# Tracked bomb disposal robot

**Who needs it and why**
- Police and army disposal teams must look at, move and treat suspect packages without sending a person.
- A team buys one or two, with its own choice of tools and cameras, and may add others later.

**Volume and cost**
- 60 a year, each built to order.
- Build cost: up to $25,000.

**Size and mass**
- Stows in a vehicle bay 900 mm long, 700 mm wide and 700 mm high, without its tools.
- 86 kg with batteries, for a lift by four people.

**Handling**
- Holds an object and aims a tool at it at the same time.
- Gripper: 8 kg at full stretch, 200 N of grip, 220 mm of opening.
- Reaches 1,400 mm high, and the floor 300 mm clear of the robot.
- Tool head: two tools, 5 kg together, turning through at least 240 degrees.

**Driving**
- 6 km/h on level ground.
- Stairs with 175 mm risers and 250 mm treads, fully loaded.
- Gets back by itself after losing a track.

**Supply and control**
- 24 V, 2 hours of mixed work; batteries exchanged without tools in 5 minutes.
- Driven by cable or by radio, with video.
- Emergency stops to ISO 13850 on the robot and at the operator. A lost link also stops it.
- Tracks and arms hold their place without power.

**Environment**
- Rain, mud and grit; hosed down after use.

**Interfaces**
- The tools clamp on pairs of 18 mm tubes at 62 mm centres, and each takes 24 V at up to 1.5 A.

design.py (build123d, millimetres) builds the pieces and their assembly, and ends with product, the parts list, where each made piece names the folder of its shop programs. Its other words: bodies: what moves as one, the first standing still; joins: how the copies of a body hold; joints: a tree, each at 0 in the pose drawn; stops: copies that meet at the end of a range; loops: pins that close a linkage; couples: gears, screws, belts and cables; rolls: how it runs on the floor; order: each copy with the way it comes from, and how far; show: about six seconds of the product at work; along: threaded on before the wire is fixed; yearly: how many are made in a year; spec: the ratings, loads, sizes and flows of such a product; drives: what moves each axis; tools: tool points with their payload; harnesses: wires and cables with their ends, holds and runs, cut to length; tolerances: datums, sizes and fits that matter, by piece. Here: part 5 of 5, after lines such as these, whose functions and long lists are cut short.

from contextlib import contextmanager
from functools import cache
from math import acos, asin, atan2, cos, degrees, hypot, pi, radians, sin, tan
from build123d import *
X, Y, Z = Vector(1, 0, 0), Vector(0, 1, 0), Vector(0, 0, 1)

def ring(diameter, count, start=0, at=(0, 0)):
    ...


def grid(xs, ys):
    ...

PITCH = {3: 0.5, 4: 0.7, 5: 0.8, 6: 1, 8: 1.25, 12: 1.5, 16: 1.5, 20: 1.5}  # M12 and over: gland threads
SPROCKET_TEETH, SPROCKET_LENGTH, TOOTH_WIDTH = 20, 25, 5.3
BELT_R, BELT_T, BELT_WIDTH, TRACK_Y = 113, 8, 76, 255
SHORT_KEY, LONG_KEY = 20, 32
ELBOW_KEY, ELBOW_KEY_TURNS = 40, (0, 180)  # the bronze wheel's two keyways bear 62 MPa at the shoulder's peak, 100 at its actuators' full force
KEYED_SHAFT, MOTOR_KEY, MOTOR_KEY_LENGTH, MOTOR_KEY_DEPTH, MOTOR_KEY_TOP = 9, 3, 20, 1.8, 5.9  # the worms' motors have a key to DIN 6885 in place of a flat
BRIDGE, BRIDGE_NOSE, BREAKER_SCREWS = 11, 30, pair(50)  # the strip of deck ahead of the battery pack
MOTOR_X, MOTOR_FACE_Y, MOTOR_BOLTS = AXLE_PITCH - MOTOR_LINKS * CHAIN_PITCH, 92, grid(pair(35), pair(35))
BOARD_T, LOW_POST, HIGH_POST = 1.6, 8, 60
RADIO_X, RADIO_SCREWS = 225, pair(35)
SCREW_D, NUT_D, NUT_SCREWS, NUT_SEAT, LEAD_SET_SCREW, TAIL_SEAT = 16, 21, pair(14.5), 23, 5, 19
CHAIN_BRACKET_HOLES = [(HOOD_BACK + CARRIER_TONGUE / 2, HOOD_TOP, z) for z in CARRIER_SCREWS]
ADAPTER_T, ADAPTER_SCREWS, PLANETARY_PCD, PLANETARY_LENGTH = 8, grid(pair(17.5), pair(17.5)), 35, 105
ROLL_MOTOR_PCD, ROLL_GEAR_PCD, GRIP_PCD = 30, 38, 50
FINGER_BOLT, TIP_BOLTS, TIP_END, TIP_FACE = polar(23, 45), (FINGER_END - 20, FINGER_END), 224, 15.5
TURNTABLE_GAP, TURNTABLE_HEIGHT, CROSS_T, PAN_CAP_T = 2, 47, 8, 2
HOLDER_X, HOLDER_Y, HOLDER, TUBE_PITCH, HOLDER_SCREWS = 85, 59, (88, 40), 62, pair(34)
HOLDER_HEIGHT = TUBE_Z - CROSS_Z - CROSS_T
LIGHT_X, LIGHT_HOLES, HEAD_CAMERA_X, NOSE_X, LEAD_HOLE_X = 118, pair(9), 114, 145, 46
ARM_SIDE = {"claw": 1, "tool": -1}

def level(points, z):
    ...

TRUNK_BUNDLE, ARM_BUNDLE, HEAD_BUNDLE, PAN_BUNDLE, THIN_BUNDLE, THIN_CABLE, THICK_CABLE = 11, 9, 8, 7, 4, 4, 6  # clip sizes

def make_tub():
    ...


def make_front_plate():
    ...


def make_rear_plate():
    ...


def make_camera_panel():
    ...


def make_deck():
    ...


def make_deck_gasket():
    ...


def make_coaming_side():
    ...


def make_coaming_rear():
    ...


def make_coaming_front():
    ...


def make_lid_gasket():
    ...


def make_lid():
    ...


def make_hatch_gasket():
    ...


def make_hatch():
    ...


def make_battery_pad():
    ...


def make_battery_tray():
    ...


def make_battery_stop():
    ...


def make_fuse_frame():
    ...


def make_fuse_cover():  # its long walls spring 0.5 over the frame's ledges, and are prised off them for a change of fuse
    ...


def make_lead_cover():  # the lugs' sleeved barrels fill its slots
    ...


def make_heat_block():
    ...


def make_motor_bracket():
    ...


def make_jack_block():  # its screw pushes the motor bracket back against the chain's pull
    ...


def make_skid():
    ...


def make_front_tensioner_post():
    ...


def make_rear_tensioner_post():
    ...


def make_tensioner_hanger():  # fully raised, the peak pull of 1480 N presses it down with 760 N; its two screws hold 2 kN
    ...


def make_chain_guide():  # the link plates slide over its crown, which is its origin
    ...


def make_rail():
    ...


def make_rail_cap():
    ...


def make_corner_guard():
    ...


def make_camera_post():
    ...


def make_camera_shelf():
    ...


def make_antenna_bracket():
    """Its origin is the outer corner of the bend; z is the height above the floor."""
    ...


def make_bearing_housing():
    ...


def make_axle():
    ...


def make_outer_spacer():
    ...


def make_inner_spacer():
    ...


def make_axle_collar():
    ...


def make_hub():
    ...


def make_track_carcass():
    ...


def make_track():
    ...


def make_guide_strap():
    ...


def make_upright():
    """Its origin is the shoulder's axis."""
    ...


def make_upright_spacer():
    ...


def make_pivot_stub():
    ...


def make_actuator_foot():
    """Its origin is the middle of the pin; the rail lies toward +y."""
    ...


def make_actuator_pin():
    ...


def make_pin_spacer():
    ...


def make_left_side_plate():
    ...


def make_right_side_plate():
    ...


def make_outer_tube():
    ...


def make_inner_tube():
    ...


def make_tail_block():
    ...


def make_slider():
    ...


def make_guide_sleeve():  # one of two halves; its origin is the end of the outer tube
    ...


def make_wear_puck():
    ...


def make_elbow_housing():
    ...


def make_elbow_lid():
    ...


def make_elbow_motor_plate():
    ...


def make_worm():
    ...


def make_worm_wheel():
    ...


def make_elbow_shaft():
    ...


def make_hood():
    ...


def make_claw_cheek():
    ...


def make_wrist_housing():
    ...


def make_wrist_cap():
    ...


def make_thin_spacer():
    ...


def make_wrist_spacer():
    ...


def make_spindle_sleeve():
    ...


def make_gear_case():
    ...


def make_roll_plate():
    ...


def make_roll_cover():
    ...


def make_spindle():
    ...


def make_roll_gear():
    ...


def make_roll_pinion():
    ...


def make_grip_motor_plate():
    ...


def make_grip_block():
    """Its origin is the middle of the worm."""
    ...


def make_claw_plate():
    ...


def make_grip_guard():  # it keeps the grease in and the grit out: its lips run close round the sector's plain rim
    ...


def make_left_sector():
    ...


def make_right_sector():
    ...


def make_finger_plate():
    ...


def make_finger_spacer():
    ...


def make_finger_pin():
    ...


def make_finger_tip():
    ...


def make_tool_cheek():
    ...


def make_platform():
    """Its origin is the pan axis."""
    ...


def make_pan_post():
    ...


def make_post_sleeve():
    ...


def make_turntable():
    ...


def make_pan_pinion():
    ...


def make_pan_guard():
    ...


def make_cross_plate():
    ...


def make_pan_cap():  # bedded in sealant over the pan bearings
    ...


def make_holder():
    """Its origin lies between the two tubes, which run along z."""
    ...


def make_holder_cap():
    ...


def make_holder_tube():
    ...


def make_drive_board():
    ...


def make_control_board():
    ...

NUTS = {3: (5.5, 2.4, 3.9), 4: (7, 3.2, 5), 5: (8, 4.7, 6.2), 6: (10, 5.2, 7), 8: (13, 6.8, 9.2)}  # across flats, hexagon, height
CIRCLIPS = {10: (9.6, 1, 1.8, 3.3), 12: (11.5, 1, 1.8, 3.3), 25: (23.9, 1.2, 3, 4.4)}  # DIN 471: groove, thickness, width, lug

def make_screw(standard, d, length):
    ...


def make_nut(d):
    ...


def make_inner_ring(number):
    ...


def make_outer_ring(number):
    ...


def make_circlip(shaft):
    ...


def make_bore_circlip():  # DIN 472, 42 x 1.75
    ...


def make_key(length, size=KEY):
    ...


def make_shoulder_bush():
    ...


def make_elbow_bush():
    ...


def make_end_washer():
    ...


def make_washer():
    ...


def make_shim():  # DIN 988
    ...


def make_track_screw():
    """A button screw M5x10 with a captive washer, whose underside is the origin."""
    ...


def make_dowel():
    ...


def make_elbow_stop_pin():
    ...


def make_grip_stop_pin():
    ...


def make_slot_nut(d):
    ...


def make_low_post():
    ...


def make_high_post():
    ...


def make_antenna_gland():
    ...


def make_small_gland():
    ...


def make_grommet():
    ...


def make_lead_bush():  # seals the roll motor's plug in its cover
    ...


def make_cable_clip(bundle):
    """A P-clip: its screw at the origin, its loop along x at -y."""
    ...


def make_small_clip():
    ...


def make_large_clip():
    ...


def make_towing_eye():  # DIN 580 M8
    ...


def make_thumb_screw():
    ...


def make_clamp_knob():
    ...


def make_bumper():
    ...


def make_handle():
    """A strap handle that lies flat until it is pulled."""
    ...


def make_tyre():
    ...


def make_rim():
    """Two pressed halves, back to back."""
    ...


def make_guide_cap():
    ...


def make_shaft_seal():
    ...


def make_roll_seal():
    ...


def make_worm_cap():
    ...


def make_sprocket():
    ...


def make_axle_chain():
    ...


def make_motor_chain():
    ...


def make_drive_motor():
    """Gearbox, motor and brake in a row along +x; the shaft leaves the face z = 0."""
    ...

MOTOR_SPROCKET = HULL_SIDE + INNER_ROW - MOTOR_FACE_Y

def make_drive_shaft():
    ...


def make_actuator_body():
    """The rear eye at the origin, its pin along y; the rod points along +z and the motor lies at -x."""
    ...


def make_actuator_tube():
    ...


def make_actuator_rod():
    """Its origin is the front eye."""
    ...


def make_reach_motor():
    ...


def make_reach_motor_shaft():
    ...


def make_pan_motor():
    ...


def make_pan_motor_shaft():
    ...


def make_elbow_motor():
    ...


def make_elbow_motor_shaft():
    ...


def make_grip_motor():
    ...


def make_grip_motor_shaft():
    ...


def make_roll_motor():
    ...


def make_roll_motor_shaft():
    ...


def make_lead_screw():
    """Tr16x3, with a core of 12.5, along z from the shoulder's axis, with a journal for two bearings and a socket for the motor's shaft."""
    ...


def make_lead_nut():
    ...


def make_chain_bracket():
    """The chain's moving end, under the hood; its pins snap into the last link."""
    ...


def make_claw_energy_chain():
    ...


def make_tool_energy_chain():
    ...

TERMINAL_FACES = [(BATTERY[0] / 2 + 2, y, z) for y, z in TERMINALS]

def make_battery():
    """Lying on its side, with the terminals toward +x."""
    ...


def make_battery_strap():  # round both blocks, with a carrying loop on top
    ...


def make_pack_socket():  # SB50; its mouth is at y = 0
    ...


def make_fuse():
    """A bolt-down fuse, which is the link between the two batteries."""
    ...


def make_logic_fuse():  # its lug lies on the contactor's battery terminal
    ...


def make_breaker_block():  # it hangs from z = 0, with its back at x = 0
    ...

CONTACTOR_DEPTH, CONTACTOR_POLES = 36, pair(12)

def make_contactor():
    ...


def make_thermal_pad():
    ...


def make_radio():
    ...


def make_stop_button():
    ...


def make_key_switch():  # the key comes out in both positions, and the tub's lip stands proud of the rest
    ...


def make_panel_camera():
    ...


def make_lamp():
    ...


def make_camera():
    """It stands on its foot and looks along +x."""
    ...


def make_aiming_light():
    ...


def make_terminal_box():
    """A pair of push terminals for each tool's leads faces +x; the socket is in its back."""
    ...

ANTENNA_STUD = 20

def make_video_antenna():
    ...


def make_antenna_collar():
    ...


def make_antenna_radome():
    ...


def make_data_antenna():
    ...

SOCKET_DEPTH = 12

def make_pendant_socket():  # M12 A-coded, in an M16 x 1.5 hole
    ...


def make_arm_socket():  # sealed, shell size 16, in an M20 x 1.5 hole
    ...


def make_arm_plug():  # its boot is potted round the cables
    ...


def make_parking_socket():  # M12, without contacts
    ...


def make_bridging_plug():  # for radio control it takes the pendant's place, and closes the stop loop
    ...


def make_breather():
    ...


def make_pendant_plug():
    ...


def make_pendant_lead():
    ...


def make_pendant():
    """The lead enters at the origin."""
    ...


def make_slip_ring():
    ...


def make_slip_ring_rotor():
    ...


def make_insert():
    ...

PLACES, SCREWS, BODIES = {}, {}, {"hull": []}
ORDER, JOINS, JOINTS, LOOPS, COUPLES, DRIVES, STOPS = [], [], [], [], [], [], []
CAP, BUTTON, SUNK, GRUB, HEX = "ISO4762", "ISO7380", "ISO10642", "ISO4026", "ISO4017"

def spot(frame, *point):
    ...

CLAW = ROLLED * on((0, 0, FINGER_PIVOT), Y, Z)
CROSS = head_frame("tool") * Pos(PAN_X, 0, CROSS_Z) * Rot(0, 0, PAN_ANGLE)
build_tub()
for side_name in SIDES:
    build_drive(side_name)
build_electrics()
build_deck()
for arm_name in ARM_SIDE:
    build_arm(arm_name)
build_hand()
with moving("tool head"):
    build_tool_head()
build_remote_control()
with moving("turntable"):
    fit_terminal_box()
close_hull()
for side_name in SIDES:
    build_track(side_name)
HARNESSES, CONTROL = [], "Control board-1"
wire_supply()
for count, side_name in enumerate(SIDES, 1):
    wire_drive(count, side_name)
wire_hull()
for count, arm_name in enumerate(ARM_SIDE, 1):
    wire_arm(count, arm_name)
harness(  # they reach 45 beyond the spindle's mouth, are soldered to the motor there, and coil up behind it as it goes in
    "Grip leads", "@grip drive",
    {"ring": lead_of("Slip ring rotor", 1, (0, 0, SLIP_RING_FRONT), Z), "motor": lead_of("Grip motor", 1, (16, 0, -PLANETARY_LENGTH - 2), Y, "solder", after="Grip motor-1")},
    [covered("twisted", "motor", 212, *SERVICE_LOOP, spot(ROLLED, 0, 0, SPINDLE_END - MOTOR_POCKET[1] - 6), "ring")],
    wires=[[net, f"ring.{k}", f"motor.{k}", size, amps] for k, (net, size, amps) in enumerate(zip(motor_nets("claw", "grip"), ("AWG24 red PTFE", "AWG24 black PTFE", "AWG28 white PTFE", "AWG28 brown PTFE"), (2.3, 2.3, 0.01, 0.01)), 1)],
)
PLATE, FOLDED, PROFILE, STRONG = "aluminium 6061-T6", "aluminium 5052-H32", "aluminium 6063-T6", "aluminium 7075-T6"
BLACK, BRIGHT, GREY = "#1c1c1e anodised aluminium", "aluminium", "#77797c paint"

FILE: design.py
MADE = [
    (FOLDED, "#1c1c1e paint", "Tub, Hood, Antenna bracket"),
    (FOLDED, BRIGHT, "Battery tray, Motor bracket"),
    (PLATE, GREY, "Deck, Lid, Hatch"),
    (PLATE, BLACK, "Front plate, Rear plate, Camera panel, Coaming side, Coaming rear, Coaming front, Camera post, Camera shelf, Bearing housing, Hub, Upright, Upright spacer, Actuator foot, Pin spacer"),
    (PLATE, BLACK, "Left side plate, Right side plate, Tail block, Elbow housing, Elbow lid, Elbow motor plate, Wrist housing, Wrist cap, Gear case, Roll plate, Grip motor plate, Grip block, Platform, Cross plate, Pan cap, Holder, Holder cap"),
    (PLATE, BRIGHT, "Rail cap, Corner guard, Heat block, Jack block, Front tensioner post, Rear tensioner post, Tensioner hanger, Outer spacer, Thin spacer, Wrist spacer, Spindle sleeve, Spindle"),
    (PLATE, "#4b505c anodised aluminium", "Holder tube"),
    (PROFILE, BRIGHT, "Rail"),
    (PROFILE, BLACK, "Outer tube, Inner tube"),
    (STRONG, BLACK, "Claw cheek, Tool cheek, Turntable"),
    (STRONG, BRIGHT, "Claw plate, Finger plate, Finger spacer"),
    (STRONG, "#e2cd8c anodised aluminium", "Finger tip"),
    ("steel C45", "zinc steel", "Axle, Inner spacer, Axle collar, Elbow shaft, Pan post"),
    ("alloy steel 42CrMo4", "zinc steel", "Actuator pin"),
    ("alloy steel 42CrMo4", "steel", "Worm"),
    ("alloy steel 42CrMo4", "blackened steel", "Roll gear, Roll pinion, Pan pinion"),
    ("phosphor bronze", "bronze", "Left sector, Right sector"),
    ("stainless steel 303", "stainless steel", "Pivot stub, Finger pin"),
    ("stainless steel 304", "stainless steel", "Guide strap"),
    ("acetal (POM)", "black plastic", "Skid, Chain guide, Battery stop, Slider, Guide sleeve, Wear puck"),
    ("PA12", "black plastic", "Grip guard, Pan guard, Fuse frame, Fuse cover, Lead cover"),
    ("PA12", "#55565c plastic", "Roll cover"),
    ("rubber NR", "black rubber", "Track"),
    ("rubber EPDM", "black rubber", "Deck gasket"),
    ("foam", "black foam", "Lid gasket, Hatch gasket"),
    ("FR4", "green plastic", "Drive board, Control board"),
    (PLATE, BRIGHT, "Post sleeve"),
]
DOWELLED_PAIRS = [["Elbow housing", "Elbow lid"], ["Rail", "Actuator foot"]]  # clamped together, drilled and reamed in one pass, and numbered as a pair

def threads(male, d, points, along, length, pitch=None):
    return [{"male": male, "d": d, "pitch": pitch or PITCH[d], "from": list(p), "to": list(Vector(p) + along * length)} for p in points]


def sold(name, material, finish, grams, **words):
    return {"bought": name, "material": material, "finish": finish, "grams": grams, **words}


def gear_motor(piece, name, grams, tapped=None):
    return {piece: sold(name, "steel", "black paint", grams, **({"threads": threads(False, 3, level(ring(tapped, 4), 0), -Z, 8)} if tapped else {})), f"{piece} shaft": sold(name, "steel", "steel", 15)}


DRIVE_MOTOR = "right-angle gear motor 24 V 400 W, 157 rpm, 24 N m (38 N m for 5 minutes), with spring-applied brake"
ACTUATOR = "electric linear actuator 24 V, 2500 N, 12 mm/s, stroke 150, with adjustable end switches and pulse sensor"
LEAD_SCREW = "lead screw Tr16x3 with machined end and flanged nut"
PENDANT = "hand pendant with two joysticks, emergency stop, coiled lead and M12 plug"
VIDEO_ANTENNA = "antenna 2.4 GHz with stud mount and lead"
SLIP_RING = "sealed capsule slip ring 12.4 mm, 4 x 3 A, with M8 socket and rotor leads"
PANEL_THREAD = threads(True, 20, [(0, 0, 0)], -Z, 8)
BOUGHT = {
    **{name: {"bought": f"{standard} M{d}x{length}", "finish": "blackened steel" if standard == SUNK else "stainless steel"} for name, (standard, d, length) in SCREWS.items()},
    **{f"Lock nut M{d}": {"bought": f"ISO10511 M{d}"} for d in NUTS},
    **{f"Bearing {number} {part} ring": {"bought": f"BEARING {number}"} for number in (6001, 6004, 6005, 6805) for part in ("inner", "outer")},
    **{f"Bearing 7002 {part} ring": sold("sealed angular contact ball bearing 7002-2RS, 15 x 32 x 9", "steel", "steel", grams) for part, grams in (("inner", 10), ("outer", 20))},
    **{f"Circlip {d}": sold(f"shaft circlip DIN 471 {d} x {t}", "spring steel", "blackened steel", round(0.026 * (groove + width) * t * width, 1), flexible=True) for d, (groove, t, width, lug) in CIRCLIPS.items()},
    **{f"Slot nut M{d}": sold(f"T-slot nut for profile, slot 8, M{d}", "mild steel", "zinc steel", 13, threads=threads(False, d, [(0, 0, 1.2)], -Z, 7.6)) for d in (4, 6, 8)},
    **{f"Cable clip {d}": sold(f"nylon P-clip for {d} mm cable", "PA6", "black plastic", 2) for d in (THIN_BUNDLE, PAN_BUNDLE, HEAD_BUNDLE, ARM_BUNDLE, TRUNK_BUNDLE)},
    "Small clip": sold("self-adhesive cable clip for 4 mm", "PA6", "black plastic", 0.6),
    "Large clip": sold("self-adhesive cable clip for 6 mm", "PA6", "black plastic", 0.6),
    "Bore circlip": sold("bore circlip DIN 472 42 x 1.75", "spring steel", "blackened steel", 5, flexible=True),
    "Short key": sold("parallel key DIN6885 A 6 x 6 x 20", "steel C45", "steel", 5),
    "Long key": sold("parallel key DIN6885 A 6 x 6 x 32", "steel C45", "steel", 9),
    "Elbow key": sold("parallel key DIN6885 A 6 x 6 x 40", "steel C45", "steel", 11),
    "Motor key": sold("parallel key DIN6885 A 3 x 3 x 20", "steel C45", "steel", 1),
    "Shoulder bush": sold("flanged plain bush 16 x 18 x 9, flange 24", "filled pa6 with solid lubricant", "dark grey plastic", 1),
    "Elbow bush": sold("flanged plain bush 20 x 23 x 7.5, flange 30", "filled pa6 with solid lubricant", "dark grey plastic", 2),
    "End washer": sold("thick washer 8.4 x 26 x 3", "stainless steel", "stainless steel", 11),
    "Washer": {"bought": "ISO7089 M6"},
    "Shim": sold("shim ring DIN 988 22 x 32, 0.1 to 1 as measured", "steel", "steel", 1.6),
    "Track screw": sold("button screw M5 x 10 with captive washer 15 x 2", "stainless steel", "stainless steel", 4.8, threads=threads(True, 5, [(0, 0, 0)], -Z, BELT_T)),
    "Track carcass": sold("endless woven polyester belt 70 x 2.5, 400 N/mm, dipped for bonding to rubber", "cloth", "black fabric", 330),
    "Dowel": {"bought": "ISO2338 4x12"},
    "Elbow stop pin": sold("hardened and ground pin 8 g6 x 28", "steel", "steel", 11),
    "Grip stop pin": sold("hardened and ground pin 8 g6 x 50", "steel", "steel", 20),
    "Breather": sold("screw-in membrane vent M12 x 1.5", "PA6", "light grey plastic", 2, threads=threads(True, 12, [(0, 0, 0)], -Z, 10)),
    "Insert": {"bought": "INSERT M3x4"},
    "Low post": sold("hexagon standoff M3 x 8, male-female", "brass", "brass", 2, threads=threads(False, 3, [(0, 0, 0)], Z, 5) + threads(True, 3, [(0, 0, LOW_POST)], Z, 6)),
    "High post": sold("hexagon standoff M3 x 60", "brass", "brass", 12, threads=threads(False, 3, [(0, 0, 0)], Z, 9) + threads(False, 3, [(0, 0, HIGH_POST)], -Z, 9)),
    "Arm socket": sold("sealed circular connector M23, 26 pins of 5 A, panel socket with leads", "aluminium", "black paint", 35, threads=threads(True, 20, [(0, 0, 0)], -Z, SOCKET_DEPTH) + threads(True, 23, [(0, 0, 8)], Z, 10, 1)),
    "Arm plug": sold("sealed circular connector M23, 26 pins of 5 A, cable plug with potting boot", "aluminium", "black paint", 50, threads=threads(False, 23, [(0, 0, 8)], Z, 10, 1)),
    "Antenna gland": sold("cable gland M12 x 1.5 with reducing seal, 2 to 5 mm", "PA6", "black plastic", 4, threads=threads(True, 12, [(0, 0, 0)], -Z, 8)),
    "Lead bush": sold("rubber sealing bush for a 14 mm hole, bore 11", "rubber", "black rubber", 0.4),
    "Small gland": sold("cable gland M12 x 1.5", "PA6", "black plastic", 4, threads=threads(True, 12, [(0, 0, 0)], -Z, 8)),
    "Grommet": sold("rubber grommet for a 12 mm hole, 2 mm panel", "rubber", "black rubber", 1),
    "Towing eye": sold("eye bolt DIN580 M8", "stainless steel", "stainless steel", 55, threads=threads(True, 8, [(0, 0, 0)], -Z, 13)),
    "Thumb screw": sold("knurled thumb screw M4 x 20, low head", "stainless steel", "blackened steel", 7, threads=threads(True, 4, [(0, 0, 0)], -Z, 20)),
    "Clamp knob": sold("fluted clamping screw M6 x 30, high head 18", "steel", "blackened steel", 43, threads=threads(True, 6, [(0, 0, 0)], -Z, 30)),
    "Bumper": sold("screw-on bumper 28 x 10", "PA6", "black plastic", 6),
    "Handle": sold("flat strap handle 90 x 22", "PA6", "#3c3c3e plastic", 12),
    "Tyre": sold("pneumatic tyre 2.80/2.50-4 with inner tube, 231 x 70 at 2.5 bar", "rubber", "black rubber", 650),
    "Rim": sold("two-part wheel rim 4 inch, 4 bolts on 64", "aluminium", "black paint", 260),
    "Guide cap": sold("dip-moulded vinyl cap for 18 x 3 bar", "PVC", "black plastic", 4),
    "Shaft seal": sold("rotary shaft seal 25 x 42 x 7, type A, nbr", "rubber", "black rubber", 12),
    "Roll seal": sold("rotary shaft seal 50 x 58 x 4, type G, nbr", "rubber", "black rubber", 4),
    "Worm cap": sold("sealing end cap 28 x 4 for gearbox bores, nbr on a steel cup", "rubber", "black rubber", 5),
    "Sprocket": sold("sprocket 06B-1, 20 teeth, bore 20, keyway 6", "steel C45", "steel", 240),
    "Worm wheel": sold("throated worm wheel, module 2, 40 teeth, for one right-hand start, bore 20, two keyways 6 and pin holes to order", "bronze", "bronze", 930),
    "Axle chain": sold("roller chain 06B-1, simplex, 80 pitches", "steel", "grey steel", 310),
    "Motor chain": sold("roller chain 06B-1, simplex, 60 pitches", "steel", "grey steel", 235),
    "Drive motor": sold(DRIVE_MOTOR, "steel", "black paint", 4300, threads=threads(False, 6, level(MOTOR_BOLTS, 0), -Z, 12)),
    "Drive shaft": sold(DRIVE_MOTOR, "steel", "steel", 190, threads=threads(False, 8, [(0, 0, MOTOR_SPROCKET + SPROCKET_LENGTH - 0.5)], -Z, 18)),
    "Actuator body": sold(ACTUATOR, "aluminium", "#3b3b38 paint", 720),
    "Actuator tube": sold(ACTUATOR, "aluminium", "aluminium", 100),
    "Actuator rod": sold(ACTUATOR, "stainless steel", "stainless steel", 260),
    **gear_motor("Reach motor", "sealed worm gear motor with pulse sensor and lead, 24 V, 160 rpm, 0.8 N m, 58 x 39, shaft 8 mm", 430),
    **gear_motor("Pan motor", "sealed worm gear motor with pulse sensor and M8 socket, 24 V, 10 rpm, 3.5 N m, 58 x 39, shaft 8 mm", 430),
    **gear_motor("Elbow motor", "sealed planetary gear motor with pulse sensor and lead, 42 x 105, 24 V, 60 rpm, 5 N m, shaft 9 mm with keyway 3", 640, PLANETARY_PCD),
    **gear_motor("Grip motor", "planetary gear motor with pulse sensor, 42 x 105, 24 V, 35 rpm, 8.5 N m, shaft 9 mm with keyway 3", 660, PLANETARY_PCD),
    **gear_motor("Roll motor", "planetary gear motor with spring-applied brake, pulse sensor and M8 socket, 36 x 97, 24 V, 36 rpm, 3 N m", 420, ROLL_MOTOR_PCD),
    "Lead screw": sold(LEAD_SCREW, "steel", "steel", 400, threads=threads(False, 4, [(SCREW_D / 2, 0, LEAD_SET_SCREW)], -X, 5)),
    "Lead nut": sold(LEAD_SCREW, "bronze", "bronze", 55),
    **{f"{arm.title()} energy chain": sold("energy chain 11 x 25, radius 32, with fixed-end bracket", "PA6", "black plastic", 132, flexible=True) for arm in ARM_SIDE},
    "Chain bracket": sold("snap-on mounting bracket for a cable carrier 11 x 25, M3 inserts", "PA6", "black plastic", 5, threads=threads(False, 3, CHAIN_BRACKET_HOLES, -Y, 4)),
    "Battery": sold("lithium iron phosphate battery 12.8 V 22 Ah, 181 x 167 x 76, of 36 high-power cells 26650, with 100 A protection for two in series", "ABS", "dark grey plastic", 3200, threads=threads(False, 5, TERMINAL_FACES, -X, 9)),
    "Battery strap": sold("battery strap of 38 mm webbing with carrying loop", "polyester webbing", "black fabric", 35),
    "Pack socket": sold("battery connector SB50, contacts for AWG6, 120 A", "PC", "red plastic", 40),
    "Fuse": sold("bolt-down fuse MIDI 80 A, 32 V", "copper", "red plastic", 6),
    "Logic fuse": sold("self-adhesive fuse holder with M5 lug and lead, 3 A fuse", "PA6", "black plastic", 4),
    "Breaker block": sold("distribution block with negative bus and self-resetting breakers of 40, 40 and 15 A", "PA6", "black plastic", 170, threads=threads(False, 4, level(grid([BRIDGE / 2], BREAKER_SCREWS), 0), -Z, 8)),
    "Contactor": sold("sealed DC contactor 100 A, coil 24 V, copper terminals tapped M5", "PA6", "black plastic", 150, threads=threads(False, 5, level(grid(CONTACTOR_POLES, [0]), CONTACTOR_DEPTH), -Z, 9)),
    "Battery pad": sold("self-adhesive foam pad 100 x 50 x 22", "foam", "black foam", 10),
    "Thermal pad": sold("thermal gap pad 25 x 50 x 3, 5 W/mK, Shore 00 30", "silicone", "grey rubber", 11),
    "Radio": sold("data and video radio module 12 V 6 W", "aluminium", "aluminium", 180, threads=threads(False, 4, level(grid(RADIO_SCREWS, [0]), 0), Z, 8)),
    "Stop button": sold("sealed emergency stop button M20, 30 mm head, twist release, 1 NC of 3 A, with lead", "PA6", "red plastic", 35, threads=threads(True, 20, [(0, 0, 0)], -Z, 12)),
    "Key switch": sold("sealed key switch M20, 24 V 5 A", "zinc", "chrome", 50, threads=threads(True, 20, [(0, 0, 0)], -Z, 12)),
    "Panel camera": sold("sealed bullet camera M20, 12 V 1 W", "aluminium", "black paint", 30, threads=PANEL_THREAD),
    "Lamp": sold("sealed LED lamp M20, 12 V 1.5 W", "aluminium", "aluminium", 25, threads=PANEL_THREAD),
    "Camera": sold("sealed colour camera with LED ring and M5 socket, 12 V 1.5 W", "aluminium", "black paint", 70),
    "Aiming light": sold("sealed aiming light with M5 socket, 12 V 0.3 W", "aluminium", "#8c1f24 paint", 45, threads=threads(False, 3, level(grid(LIGHT_HOLES, [0]), 0), Z, 6)),
    "Terminal box": sold("sealed terminal box, four push terminals of 4 A, with M8 socket", "PA6", "black plastic", 35),
    "Video antenna": sold(VIDEO_ANTENNA, "brass", "black paint", 50, threads=threads(True, 8, [(0, 0, 0)], -Z, ANTENNA_STUD)),
    "Antenna collar": sold(VIDEO_ANTENNA, "aluminium", "aluminium", 15),
    "Antenna radome": sold(VIDEO_ANTENNA, "ABS", "black plastic", 45),
    "Data antenna": sold("antenna 900 MHz with stud mount and lead", "brass", "black plastic", 35, threads=threads(True, 8, [(0, 0, 0)], -Z, ANTENNA_STUD)),
    "Pendant socket": sold("circular connector M12 A, 8 pins, panel socket", "brass", "nickel", 20, threads=threads(True, 16, [(0, 0, 0)], -Z, SOCKET_DEPTH) + threads(False, 12, [(0, 0, 12)], -Z, 9, 1)),
    "Parking socket": sold("blind parking receptacle for an M12 plug", "brass", "nickel", 14, threads=threads(True, 16, [(0, 0, 0)], -Z, 8) + threads(False, 12, [(0, 0, 12)], -Z, 9, 1)),
    "Bridging plug": sold("M12 A bridging cap, 8 pins, 5 and 6 linked", "brass", "black plastic", 12, threads=threads(True, 12, [(0, 0, 12)], -Z, 9, 1)),
    "Pendant plug": sold(PENDANT, "brass", "nickel", 20, threads=threads(True, 12, [(0, 0, 12)], -Z, 9, 1)),
    "Pendant lead": sold(PENDANT, "polyurethane", "#b4b6b8 plastic", 160),
    "Pendant": sold(PENDANT, "ABS", "#a9abad plastic", 320),
    "Slip ring": sold(SLIP_RING, "PA6", "black plastic", 8),
    "Slip ring rotor": sold(SLIP_RING, "PA6", "black plastic", 3),
}


def copies(name, shape):
    return [place * shape for place in PLACES[name]]


if __name__ == "__main__":
    assembly = Compound(children=[
        *copies("Tub", make_tub()),  # Tub
        *copies("Front plate", make_front_plate()),  # Front plate
        *copies("Button screw M5x12", make_screw(BUTTON, 5, 12)),  # Button screw M5x12
        *copies("Rear plate", make_rear_plate()),  # Rear plate
        *copies("Large clip", make_large_clip()),  # Large clip
        *copies("Camera panel", make_camera_panel()),  # Camera panel
        *copies("Button screw M4x16", make_screw(BUTTON, 4, 16)),  # Button screw M4x16
        *copies("Panel camera", make_panel_camera()),  # Panel camera
        *copies("Lamp", make_lamp()),  # Lamp
        *copies("Towing eye", make_towing_eye()),  # Towing eye
        *copies("Key switch", make_key_switch()),  # Key switch
        *copies("Breather", make_breather()),  # Breather
        *copies("Antenna gland", make_antenna_gland()),  # Antenna gland
        *copies("Chain guide", make_chain_guide()),  # Chain guide
        *copies("Tensioner hanger", make_tensioner_hanger()),  # Tensioner hanger
        *copies("Front tensioner post", make_front_tensioner_post()),  # Front tensioner post
        *copies("Rear tensioner post", make_rear_tensioner_post()),  # Rear tensioner post
        *copies("Skid", make_skid()),  # Skid
        *copies("Button screw M5x25", make_screw(BUTTON, 5, 25)),  # Button screw M5x25
        *copies("Bearing housing", make_bearing_housing()),  # Bearing housing
        *copies("Cap screw M6x12", make_screw(CAP, 6, 12)),  # Cap screw M6x12
        *copies("Bearing 6004 inner ring", make_inner_ring(6004)),  # Bearing 6004 inner ring
        *copies("Bearing 6004 outer ring", make_outer_ring(6004)),  # Bearing 6004 outer ring
        *copies("Outer spacer", make_outer_spacer()),  # Outer spacer
        *copies("Inner spacer", make_inner_spacer()),  # Inner spacer
        *copies("Bore circlip", make_bore_circlip()),  # Bore circlip
        *copies("Shaft seal", make_shaft_seal()),  # Shaft seal
        *copies("Axle", make_axle()),  # Axle
        *copies("Axle collar", make_axle_collar()),  # Axle collar
        *copies("Short key", make_key(SHORT_KEY)),  # Short key
        *copies("Sprocket", make_sprocket()),  # Sprocket
        *copies("End washer", make_end_washer()),  # End washer
        *copies("Button screw M8x16", make_screw(BUTTON, 8, 16)),  # Button screw M8x16
        *copies("Drive motor", make_drive_motor()),  # Drive motor
        *copies("Drive shaft", make_drive_shaft()),  # Drive shaft
        *copies("Motor bracket", make_motor_bracket()),  # Motor bracket
        *copies("Button screw M6x12", make_screw(BUTTON, 6, 12)),  # Button screw M6x12
        *copies("Button screw M6x20", make_screw(BUTTON, 6, 20)),  # Button screw M6x20
        *copies("Washer", make_washer()),  # Washer
        *copies("Lock nut M6", make_nut(6)),  # Lock nut M6
        *copies("Jack block", make_jack_block()),  # Jack block
        *copies("Set screw M6x30", make_screw(GRUB, 6, 30)),  # Set screw M6x30
        *copies("Axle chain", make_axle_chain()),  # Axle chain
        *copies("Motor chain", make_motor_chain()),  # Motor chain
        *copies("Battery tray", make_battery_tray()),  # Battery tray
        *copies("Battery stop", make_battery_stop()),  # Battery stop
        *copies("Button screw M4x12", make_screw(BUTTON, 4, 12)),  # Button screw M4x12
        *copies("Low post", make_low_post()),  # Low post
        *copies("Button screw M3x8", make_screw(BUTTON, 3, 8)),  # Button screw M3x8
        *copies("Heat block", make_heat_block()),  # Heat block
        *copies("Thermal pad", make_thermal_pad()),  # Thermal pad
        *copies("Drive board", make_drive_board()),  # Drive board
        *copies("Lock nut M3", make_nut(3)),  # Lock nut M3
        *copies("High post", make_high_post()),  # High post
        *copies("Radio", make_radio()),  # Radio
        *copies("Button screw M4x10", make_screw(BUTTON, 4, 10)),  # Button screw M4x10
        *copies("Control board", make_control_board()),  # Control board
        *copies("Deck gasket", make_deck_gasket()),  # Deck gasket
        *copies("Deck", make_deck()),  # Deck
        *copies("Coaming side", make_coaming_side()),  # Coaming side
        *copies("Coaming rear", make_coaming_rear()),  # Coaming rear
        *copies("Coaming front", make_coaming_front()),  # Coaming front
        *copies("Contactor", make_contactor()),  # Contactor
        *copies("Button screw M4x8", make_screw(BUTTON, 4, 8)),  # Button screw M4x8
        *copies("Logic fuse", make_logic_fuse()),  # Logic fuse
        *copies("Button screw M5x8", make_screw(BUTTON, 5, 8)),  # Button screw M5x8
        *copies("Breaker block", make_breaker_block()),  # Breaker block
        *copies("Rail", make_rail()),  # Rail
        *copies("Slot nut M6", make_slot_nut(6)),  # Slot nut M6
        *copies("Button screw M6x14", make_screw(BUTTON, 6, 14)),  # Button screw M6x14
        *copies("Slot nut M8", make_slot_nut(8)),  # Slot nut M8
        *copies("Slot nut M4", make_slot_nut(4)),  # Slot nut M4
        *copies("Rail cap", make_rail_cap()),  # Rail cap
        *copies("Bumper", make_bumper()),  # Bumper
        *copies("Arm socket", make_arm_socket()),  # Arm socket
        *copies("Cable clip 11", make_cable_clip(TRUNK_BUNDLE)),  # Cable clip 11
        *copies("Button screw M4x6", make_screw(BUTTON, 4, 6)),  # Button screw M4x6
        *copies("Cable clip 9", make_cable_clip(ARM_BUNDLE)),  # Cable clip 9
        *copies("Small clip", make_small_clip()),  # Small clip
        *copies("Pendant socket", make_pendant_socket()),  # Pendant socket
        *copies("Stop button", make_stop_button()),  # Stop button
        *copies("Parking socket", make_parking_socket()),  # Parking socket
        *copies("Bridging plug", make_bridging_plug()),  # Bridging plug
        *copies("Small gland", make_small_gland()),  # Small gland
        *copies("Camera post", make_camera_post()),  # Camera post
        *copies("Corner guard", make_corner_guard()),  # Corner guard
        *copies("Camera shelf", make_camera_shelf()),  # Camera shelf
        *copies("Camera", make_camera()),  # Camera
        *copies("Arm plug", make_arm_plug()),  # Arm plug
        *copies("Upright spacer", make_upright_spacer()),  # Upright spacer
        *copies("Upright", make_upright()),  # Upright
        *copies("Cap screw M8x90", make_screw(CAP, 8, 90)),  # Cap screw M8x90
        *copies("Lock nut M8", make_nut(8)),  # Lock nut M8
        *copies("Tail block", make_tail_block()),  # Tail block
        *copies("Lead screw", make_lead_screw()),  # Lead screw
        *copies("Bearing 6001 inner ring", make_inner_ring(6001)),  # Bearing 6001 inner ring
        *copies("Bearing 6001 outer ring", make_outer_ring(6001)),  # Bearing 6001 outer ring
        *copies("Circlip 12", make_circlip(12)),  # Circlip 12
        *copies("Reach motor", make_reach_motor()),  # Reach motor
        *copies("Reach motor shaft", make_reach_motor_shaft()),  # Reach motor shaft
        *copies("Cap screw M4x45", make_screw(CAP, 4, 45)),  # Cap screw M4x45
        *copies("Set screw M4x5", make_screw(GRUB, 4, 5)),  # Set screw M4x5
        *copies("Left side plate", make_left_side_plate()),  # Left side plate
        *copies("Countersunk screw M5x20", make_screw(SUNK, 5, 20)),  # Countersunk screw M5x20
        *copies("Outer tube", make_outer_tube()),  # Outer tube
        *copies("Countersunk screw M5x14", make_screw(SUNK, 5, 14)),  # Countersunk screw M5x14
        *copies("Right side plate", make_right_side_plate()),  # Right side plate
        *copies("Slider", make_slider()),  # Slider
        *copies("Lead nut", make_lead_nut()),  # Lead nut
        *copies("Countersunk screw M4x16", make_screw(SUNK, 4, 16)),  # Countersunk screw M4x16
        *copies("Inner tube", make_inner_tube()),  # Inner tube
        *copies("Countersunk screw M3x8", make_screw(SUNK, 3, 8)),  # Countersunk screw M3x8
        *copies("Guide sleeve", make_guide_sleeve()),  # Guide sleeve
        *copies("Shoulder bush", make_shoulder_bush()),  # Shoulder bush
        *copies("Wear puck", make_wear_puck()),  # Wear puck
        *copies("Button screw M3x14", make_screw(BUTTON, 3, 14)),  # Button screw M3x14
        *copies("Elbow housing", make_elbow_housing()),  # Elbow housing
        *copies("Elbow bush", make_elbow_bush()),  # Elbow bush
        *copies("Bearing 7002 inner ring", make_inner_ring(7002)),  # Bearing 7002 inner ring
        *copies("Bearing 7002 outer ring", make_outer_ring(7002)),  # Bearing 7002 outer ring
        *copies("Elbow shaft", make_elbow_shaft()),  # Elbow shaft
        *copies("Long key", make_key(LONG_KEY)),  # Long key
        *copies("Elbow key", make_key(ELBOW_KEY)),  # Elbow key
        *copies("Motor key", make_key(MOTOR_KEY_LENGTH, MOTOR_KEY)),  # Motor key
        *copies("Worm wheel", make_worm_wheel()),  # Worm wheel
        *copies("Elbow stop pin", make_elbow_stop_pin()),  # Elbow stop pin
        *copies("Worm", make_worm()),  # Worm
        *copies("Set screw M5x6", make_screw(GRUB, 5, 6)),  # Set screw M5x6
        *copies("Worm cap", make_worm_cap()),  # Worm cap
        *copies("Elbow motor", make_elbow_motor()),  # Elbow motor
        *copies("Elbow motor shaft", make_elbow_motor_shaft()),  # Elbow motor shaft
        *copies("Elbow motor plate", make_elbow_motor_plate()),  # Elbow motor plate
        *copies("Countersunk screw M3x14", make_screw(SUNK, 3, 14)),  # Countersunk screw M3x14
        *copies("Shim", make_shim()),  # Shim
        *copies("Cap screw M4x16", make_screw(CAP, 4, 16)),  # Cap screw M4x16
        *copies("Elbow lid", make_elbow_lid()),  # Elbow lid
        *copies("Dowel", make_dowel()),  # Dowel
        *copies("Countersunk screw M4x12", make_screw(SUNK, 4, 12)),  # Countersunk screw M4x12
        *copies("Cap screw M6x35", make_screw(CAP, 6, 35)),  # Cap screw M6x35
        *copies("Claw energy chain", make_claw_energy_chain()),  # Claw energy chain
        *copies("Button screw M3x6", make_screw(BUTTON, 3, 6)),  # Button screw M3x6
        *copies("Chain bracket", make_chain_bracket()),  # Chain bracket
        *copies("Hood", make_hood()),  # Hood
        *copies("Lock nut M4", make_nut(4)),  # Lock nut M4
        *copies("Grommet", make_grommet()),  # Grommet
        *copies("Pivot stub", make_pivot_stub()),  # Pivot stub
        *copies("Countersunk screw M3x12", make_screw(SUNK, 3, 12)),  # Countersunk screw M3x12
        *copies("Actuator foot", make_actuator_foot()),  # Actuator foot
        *copies("Cap screw M8x20", make_screw(CAP, 8, 20)),  # Cap screw M8x20
        *copies("Actuator pin", make_actuator_pin()),  # Actuator pin
        *copies("Pin spacer", make_pin_spacer()),  # Pin spacer
        *copies("Actuator body", make_actuator_body()),  # Actuator body
        *copies("Actuator tube", make_actuator_tube()),  # Actuator tube
        *copies("Actuator rod", make_actuator_rod()),  # Actuator rod
        *copies("Tool energy chain", make_tool_energy_chain()),  # Tool energy chain
        *copies("Claw cheek", make_claw_cheek()),  # Claw cheek
        *copies("Wrist housing", make_wrist_housing()),  # Wrist housing
        *copies("Bearing 6005 inner ring", make_inner_ring(6005)),  # Bearing 6005 inner ring
        *copies("Bearing 6005 outer ring", make_outer_ring(6005)),  # Bearing 6005 outer ring
        *copies("Wrist spacer", make_wrist_spacer()),  # Wrist spacer
        *copies("Spindle sleeve", make_spindle_sleeve()),  # Spindle sleeve
        *copies("Bearing 6805 inner ring", make_inner_ring(6805)),  # Bearing 6805 inner ring
        *copies("Bearing 6805 outer ring", make_outer_ring(6805)),  # Bearing 6805 outer ring
        *copies("Thin spacer", make_thin_spacer()),  # Thin spacer
        *copies("Post sleeve", make_post_sleeve()),  # Post sleeve
        *copies("Gear case", make_gear_case()),  # Gear case
        *copies("Roll plate", make_roll_plate()),  # Roll plate
        *copies("Roll motor", make_roll_motor()),  # Roll motor
        *copies("Roll motor shaft", make_roll_motor_shaft()),  # Roll motor shaft
        *copies("Roll pinion", make_roll_pinion()),  # Roll pinion
        *copies("Roll cover", make_roll_cover()),  # Roll cover
        *copies("Lead bush", make_lead_bush()),  # Lead bush
        *copies("Roll seal", make_roll_seal()),  # Roll seal
        *copies("Spindle", make_spindle()),  # Spindle
        *copies("Roll gear", make_roll_gear()),  # Roll gear
        *copies("Countersunk screw M3x25", make_screw(SUNK, 3, 25)),  # Countersunk screw M3x25
        *copies("Circlip 25", make_circlip(25)),  # Circlip 25
        *copies("Wrist cap", make_wrist_cap()),  # Wrist cap
        *copies("Slip ring", make_slip_ring()),  # Slip ring
        *copies("Slip ring rotor", make_slip_ring_rotor()),  # Slip ring rotor
        *copies("Insert", make_insert()),  # Insert
        *copies("Grip motor", make_grip_motor()),  # Grip motor
        *copies("Grip motor shaft", make_grip_motor_shaft()),  # Grip motor shaft
        *copies("Grip motor plate", make_grip_motor_plate()),  # Grip motor plate
        *copies("Grip block", make_grip_block()),  # Grip block
        *copies("Button screw M4x20", make_screw(BUTTON, 4, 20)),  # Button screw M4x20
        *copies("Claw plate", make_claw_plate()),  # Claw plate
        *copies("Grip guard", make_grip_guard()),  # Grip guard
        *copies("Left sector", make_left_sector()),  # Left sector
        *copies("Finger plate", make_finger_plate()),  # Finger plate
        *copies("Finger tip", make_finger_tip()),  # Finger tip
        *copies("Finger spacer", make_finger_spacer()),  # Finger spacer
        *copies("Button screw M5x35", make_screw(BUTTON, 5, 35)),  # Button screw M5x35
        *copies("Lock nut M5", make_nut(5)),  # Lock nut M5
        *copies("Button screw M6x35", make_screw(BUTTON, 6, 35)),  # Button screw M6x35
        *copies("Finger pin", make_finger_pin()),  # Finger pin
        *copies("Circlip 10", make_circlip(10)),  # Circlip 10
        *copies("Grip stop pin", make_grip_stop_pin()),  # Grip stop pin
        *copies("Right sector", make_right_sector()),  # Right sector
        *copies("Button screw M5x16", make_screw(BUTTON, 5, 16)),  # Button screw M5x16
        *copies("Cable clip 8", make_cable_clip(HEAD_BUNDLE)),  # Cable clip 8
        *copies("Cable clip 4", make_cable_clip(4)),  # Cable clip 4
        *copies("Tool cheek", make_tool_cheek()),  # Tool cheek
        *copies("Platform", make_platform()),  # Platform
        *copies("Pan post", make_pan_post()),  # Pan post
        *copies("Pan motor", make_pan_motor()),  # Pan motor
        *copies("Pan motor shaft", make_pan_motor_shaft()),  # Pan motor shaft
        *copies("Pan pinion", make_pan_pinion()),  # Pan pinion
        *copies("Set screw M4x6", make_screw(GRUB, 4, 6)),  # Set screw M4x6
        *copies("Countersunk screw M4x20", make_screw(SUNK, 4, 20)),  # Countersunk screw M4x20
        *copies("Turntable", make_turntable()),  # Turntable
        *copies("Pan guard", make_pan_guard()),  # Pan guard
        *copies("Cross plate", make_cross_plate()),  # Cross plate
        *copies("Holder", make_holder()),  # Holder
        *copies("Cap screw M6x20", make_screw(CAP, 6, 20)),  # Cap screw M6x20
        *copies("Holder tube", make_holder_tube()),  # Holder tube
        *copies("Holder cap", make_holder_cap()),  # Holder cap
        *copies("Cap screw M6x30", make_screw(CAP, 6, 30)),  # Cap screw M6x30
        *copies("Clamp knob", make_clamp_knob()),  # Clamp knob
        *copies("Aiming light", make_aiming_light()),  # Aiming light
        *copies("Terminal box", make_terminal_box()),  # Terminal box
        *copies("Cable clip 7", make_cable_clip(PAN_BUNDLE)),  # Cable clip 7
        *copies("Pan cap", make_pan_cap()),  # Pan cap
        *copies("Cap screw M4x20", make_screw(CAP, 4, 20)),  # Cap screw M4x20
        *copies("Antenna bracket", make_antenna_bracket()),  # Antenna bracket
        *copies("Video antenna", make_video_antenna()),  # Video antenna
        *copies("Antenna collar", make_antenna_collar()),  # Antenna collar
        *copies("Antenna radome", make_antenna_radome()),  # Antenna radome
        *copies("Data antenna", make_data_antenna()),  # Data antenna
        *copies("Pendant plug", make_pendant_plug()),  # Pendant plug
        *copies("Pendant lead", make_pendant_lead()),  # Pendant lead
        *copies("Pendant", make_pendant()),  # Pendant
        *copies("Lid", make_lid()),  # Lid
        *copies("Lid gasket", make_lid_gasket()),  # Lid gasket
        *copies("Battery", make_battery()),  # Battery
        *copies("Battery strap", make_battery_strap()),  # Battery strap
        *copies("Pack socket", make_pack_socket()),  # Pack socket
        *copies("Fuse", make_fuse()),  # Fuse
        *copies("Lead cover", make_lead_cover()),  # Lead cover
        *copies("Fuse frame", make_fuse_frame()),  # Fuse frame
        *copies("Fuse cover", make_fuse_cover()),  # Fuse cover
        *copies("Hatch", make_hatch()),  # Hatch
        *copies("Hatch gasket", make_hatch_gasket()),  # Hatch gasket
        *copies("Battery pad", make_battery_pad()),  # Battery pad
        *copies("Handle", make_handle()),  # Handle
        *copies("Thumb screw", make_thumb_screw()),  # Thumb screw
        *copies("Hub", make_hub()),  # Hub
        *copies("Rim", make_rim()),  # Rim
        *copies("Tyre", make_tyre()),  # Tyre
        *copies("Wheel bolt M8x16", make_screw(HEX, 8, 16)),  # Wheel bolt M8x16
        *copies("Guide strap", make_guide_strap()),  # Guide strap
        *copies("Guide cap", make_guide_cap()),  # Guide cap
        *copies("Track carcass", make_track_carcass()),  # Track carcass
        *copies("Track", make_track()),  # Track
        *copies("Track screw", make_track_screw()),  # Track screw
    ])

product = {
    "name": "Tracked bomb disposal robot",
    "yearly": 60,
    "pieces": {**{name: {"folder": name.lower().replace(" ", "_"), "material": material, "finish": finish} for material, finish, names in MADE for name in names.split(", ")}, **BOUGHT},
    "bodies": BODIES,
    "joins": JOINS,
    "joints": JOINTS,
    "stops": STOPS,
    "loops": LOOPS,
    "couples": COUPLES,
    "drives": DRIVES,
    "rolls": {"along": [1, 0, 0], "wheels": [["left front wheel", "Tyre-1"], ["right front wheel", "Tyre-4"]]},  # all six tyres run on the tracks, which lie on the floor
    "tools": [
        {"on": "Grip block-1", "at": spot(CLAW, TIP_END - 15, 0, 0), "payload_kg": 8},
        {"on": "Cross plate-1", "at": spot(CROSS, HOLDER_X, 0, CROSS_T + HOLDER_HEIGHT), "payload_kg": 5},
    ],
    "tolerances": {"together": DOWELLED_PAIRS},
    "harnesses": HARNESSES,
    "order": ORDER,
    "show": [
        {"move": {"roll": -300, "claw reach": 220, "claw roll": 47, "grip": 17, "tool shoulder": -18, "tool reach": 100}, "seconds": 1.1},
        {"move": {"claw shoulder": -84, "claw elbow": -116, "tool elbow": -45}, "seconds": 1.5},
        {"move": {"claw roll": -43, "tool pan": 221}, "seconds": 1.4},
        {"move": {"grip": -10, "tool pan": 238}, "seconds": 0.6},
        {"move": {"roll": 0, "claw shoulder": -55, "claw elbow": -100, "claw reach": 120, "tool shoulder": -28, "tool elbow": -30}, "seconds": 1.4},
    ],
    "spec": {"grams": 86000, "volts": 24, "run_hours": 2},
}
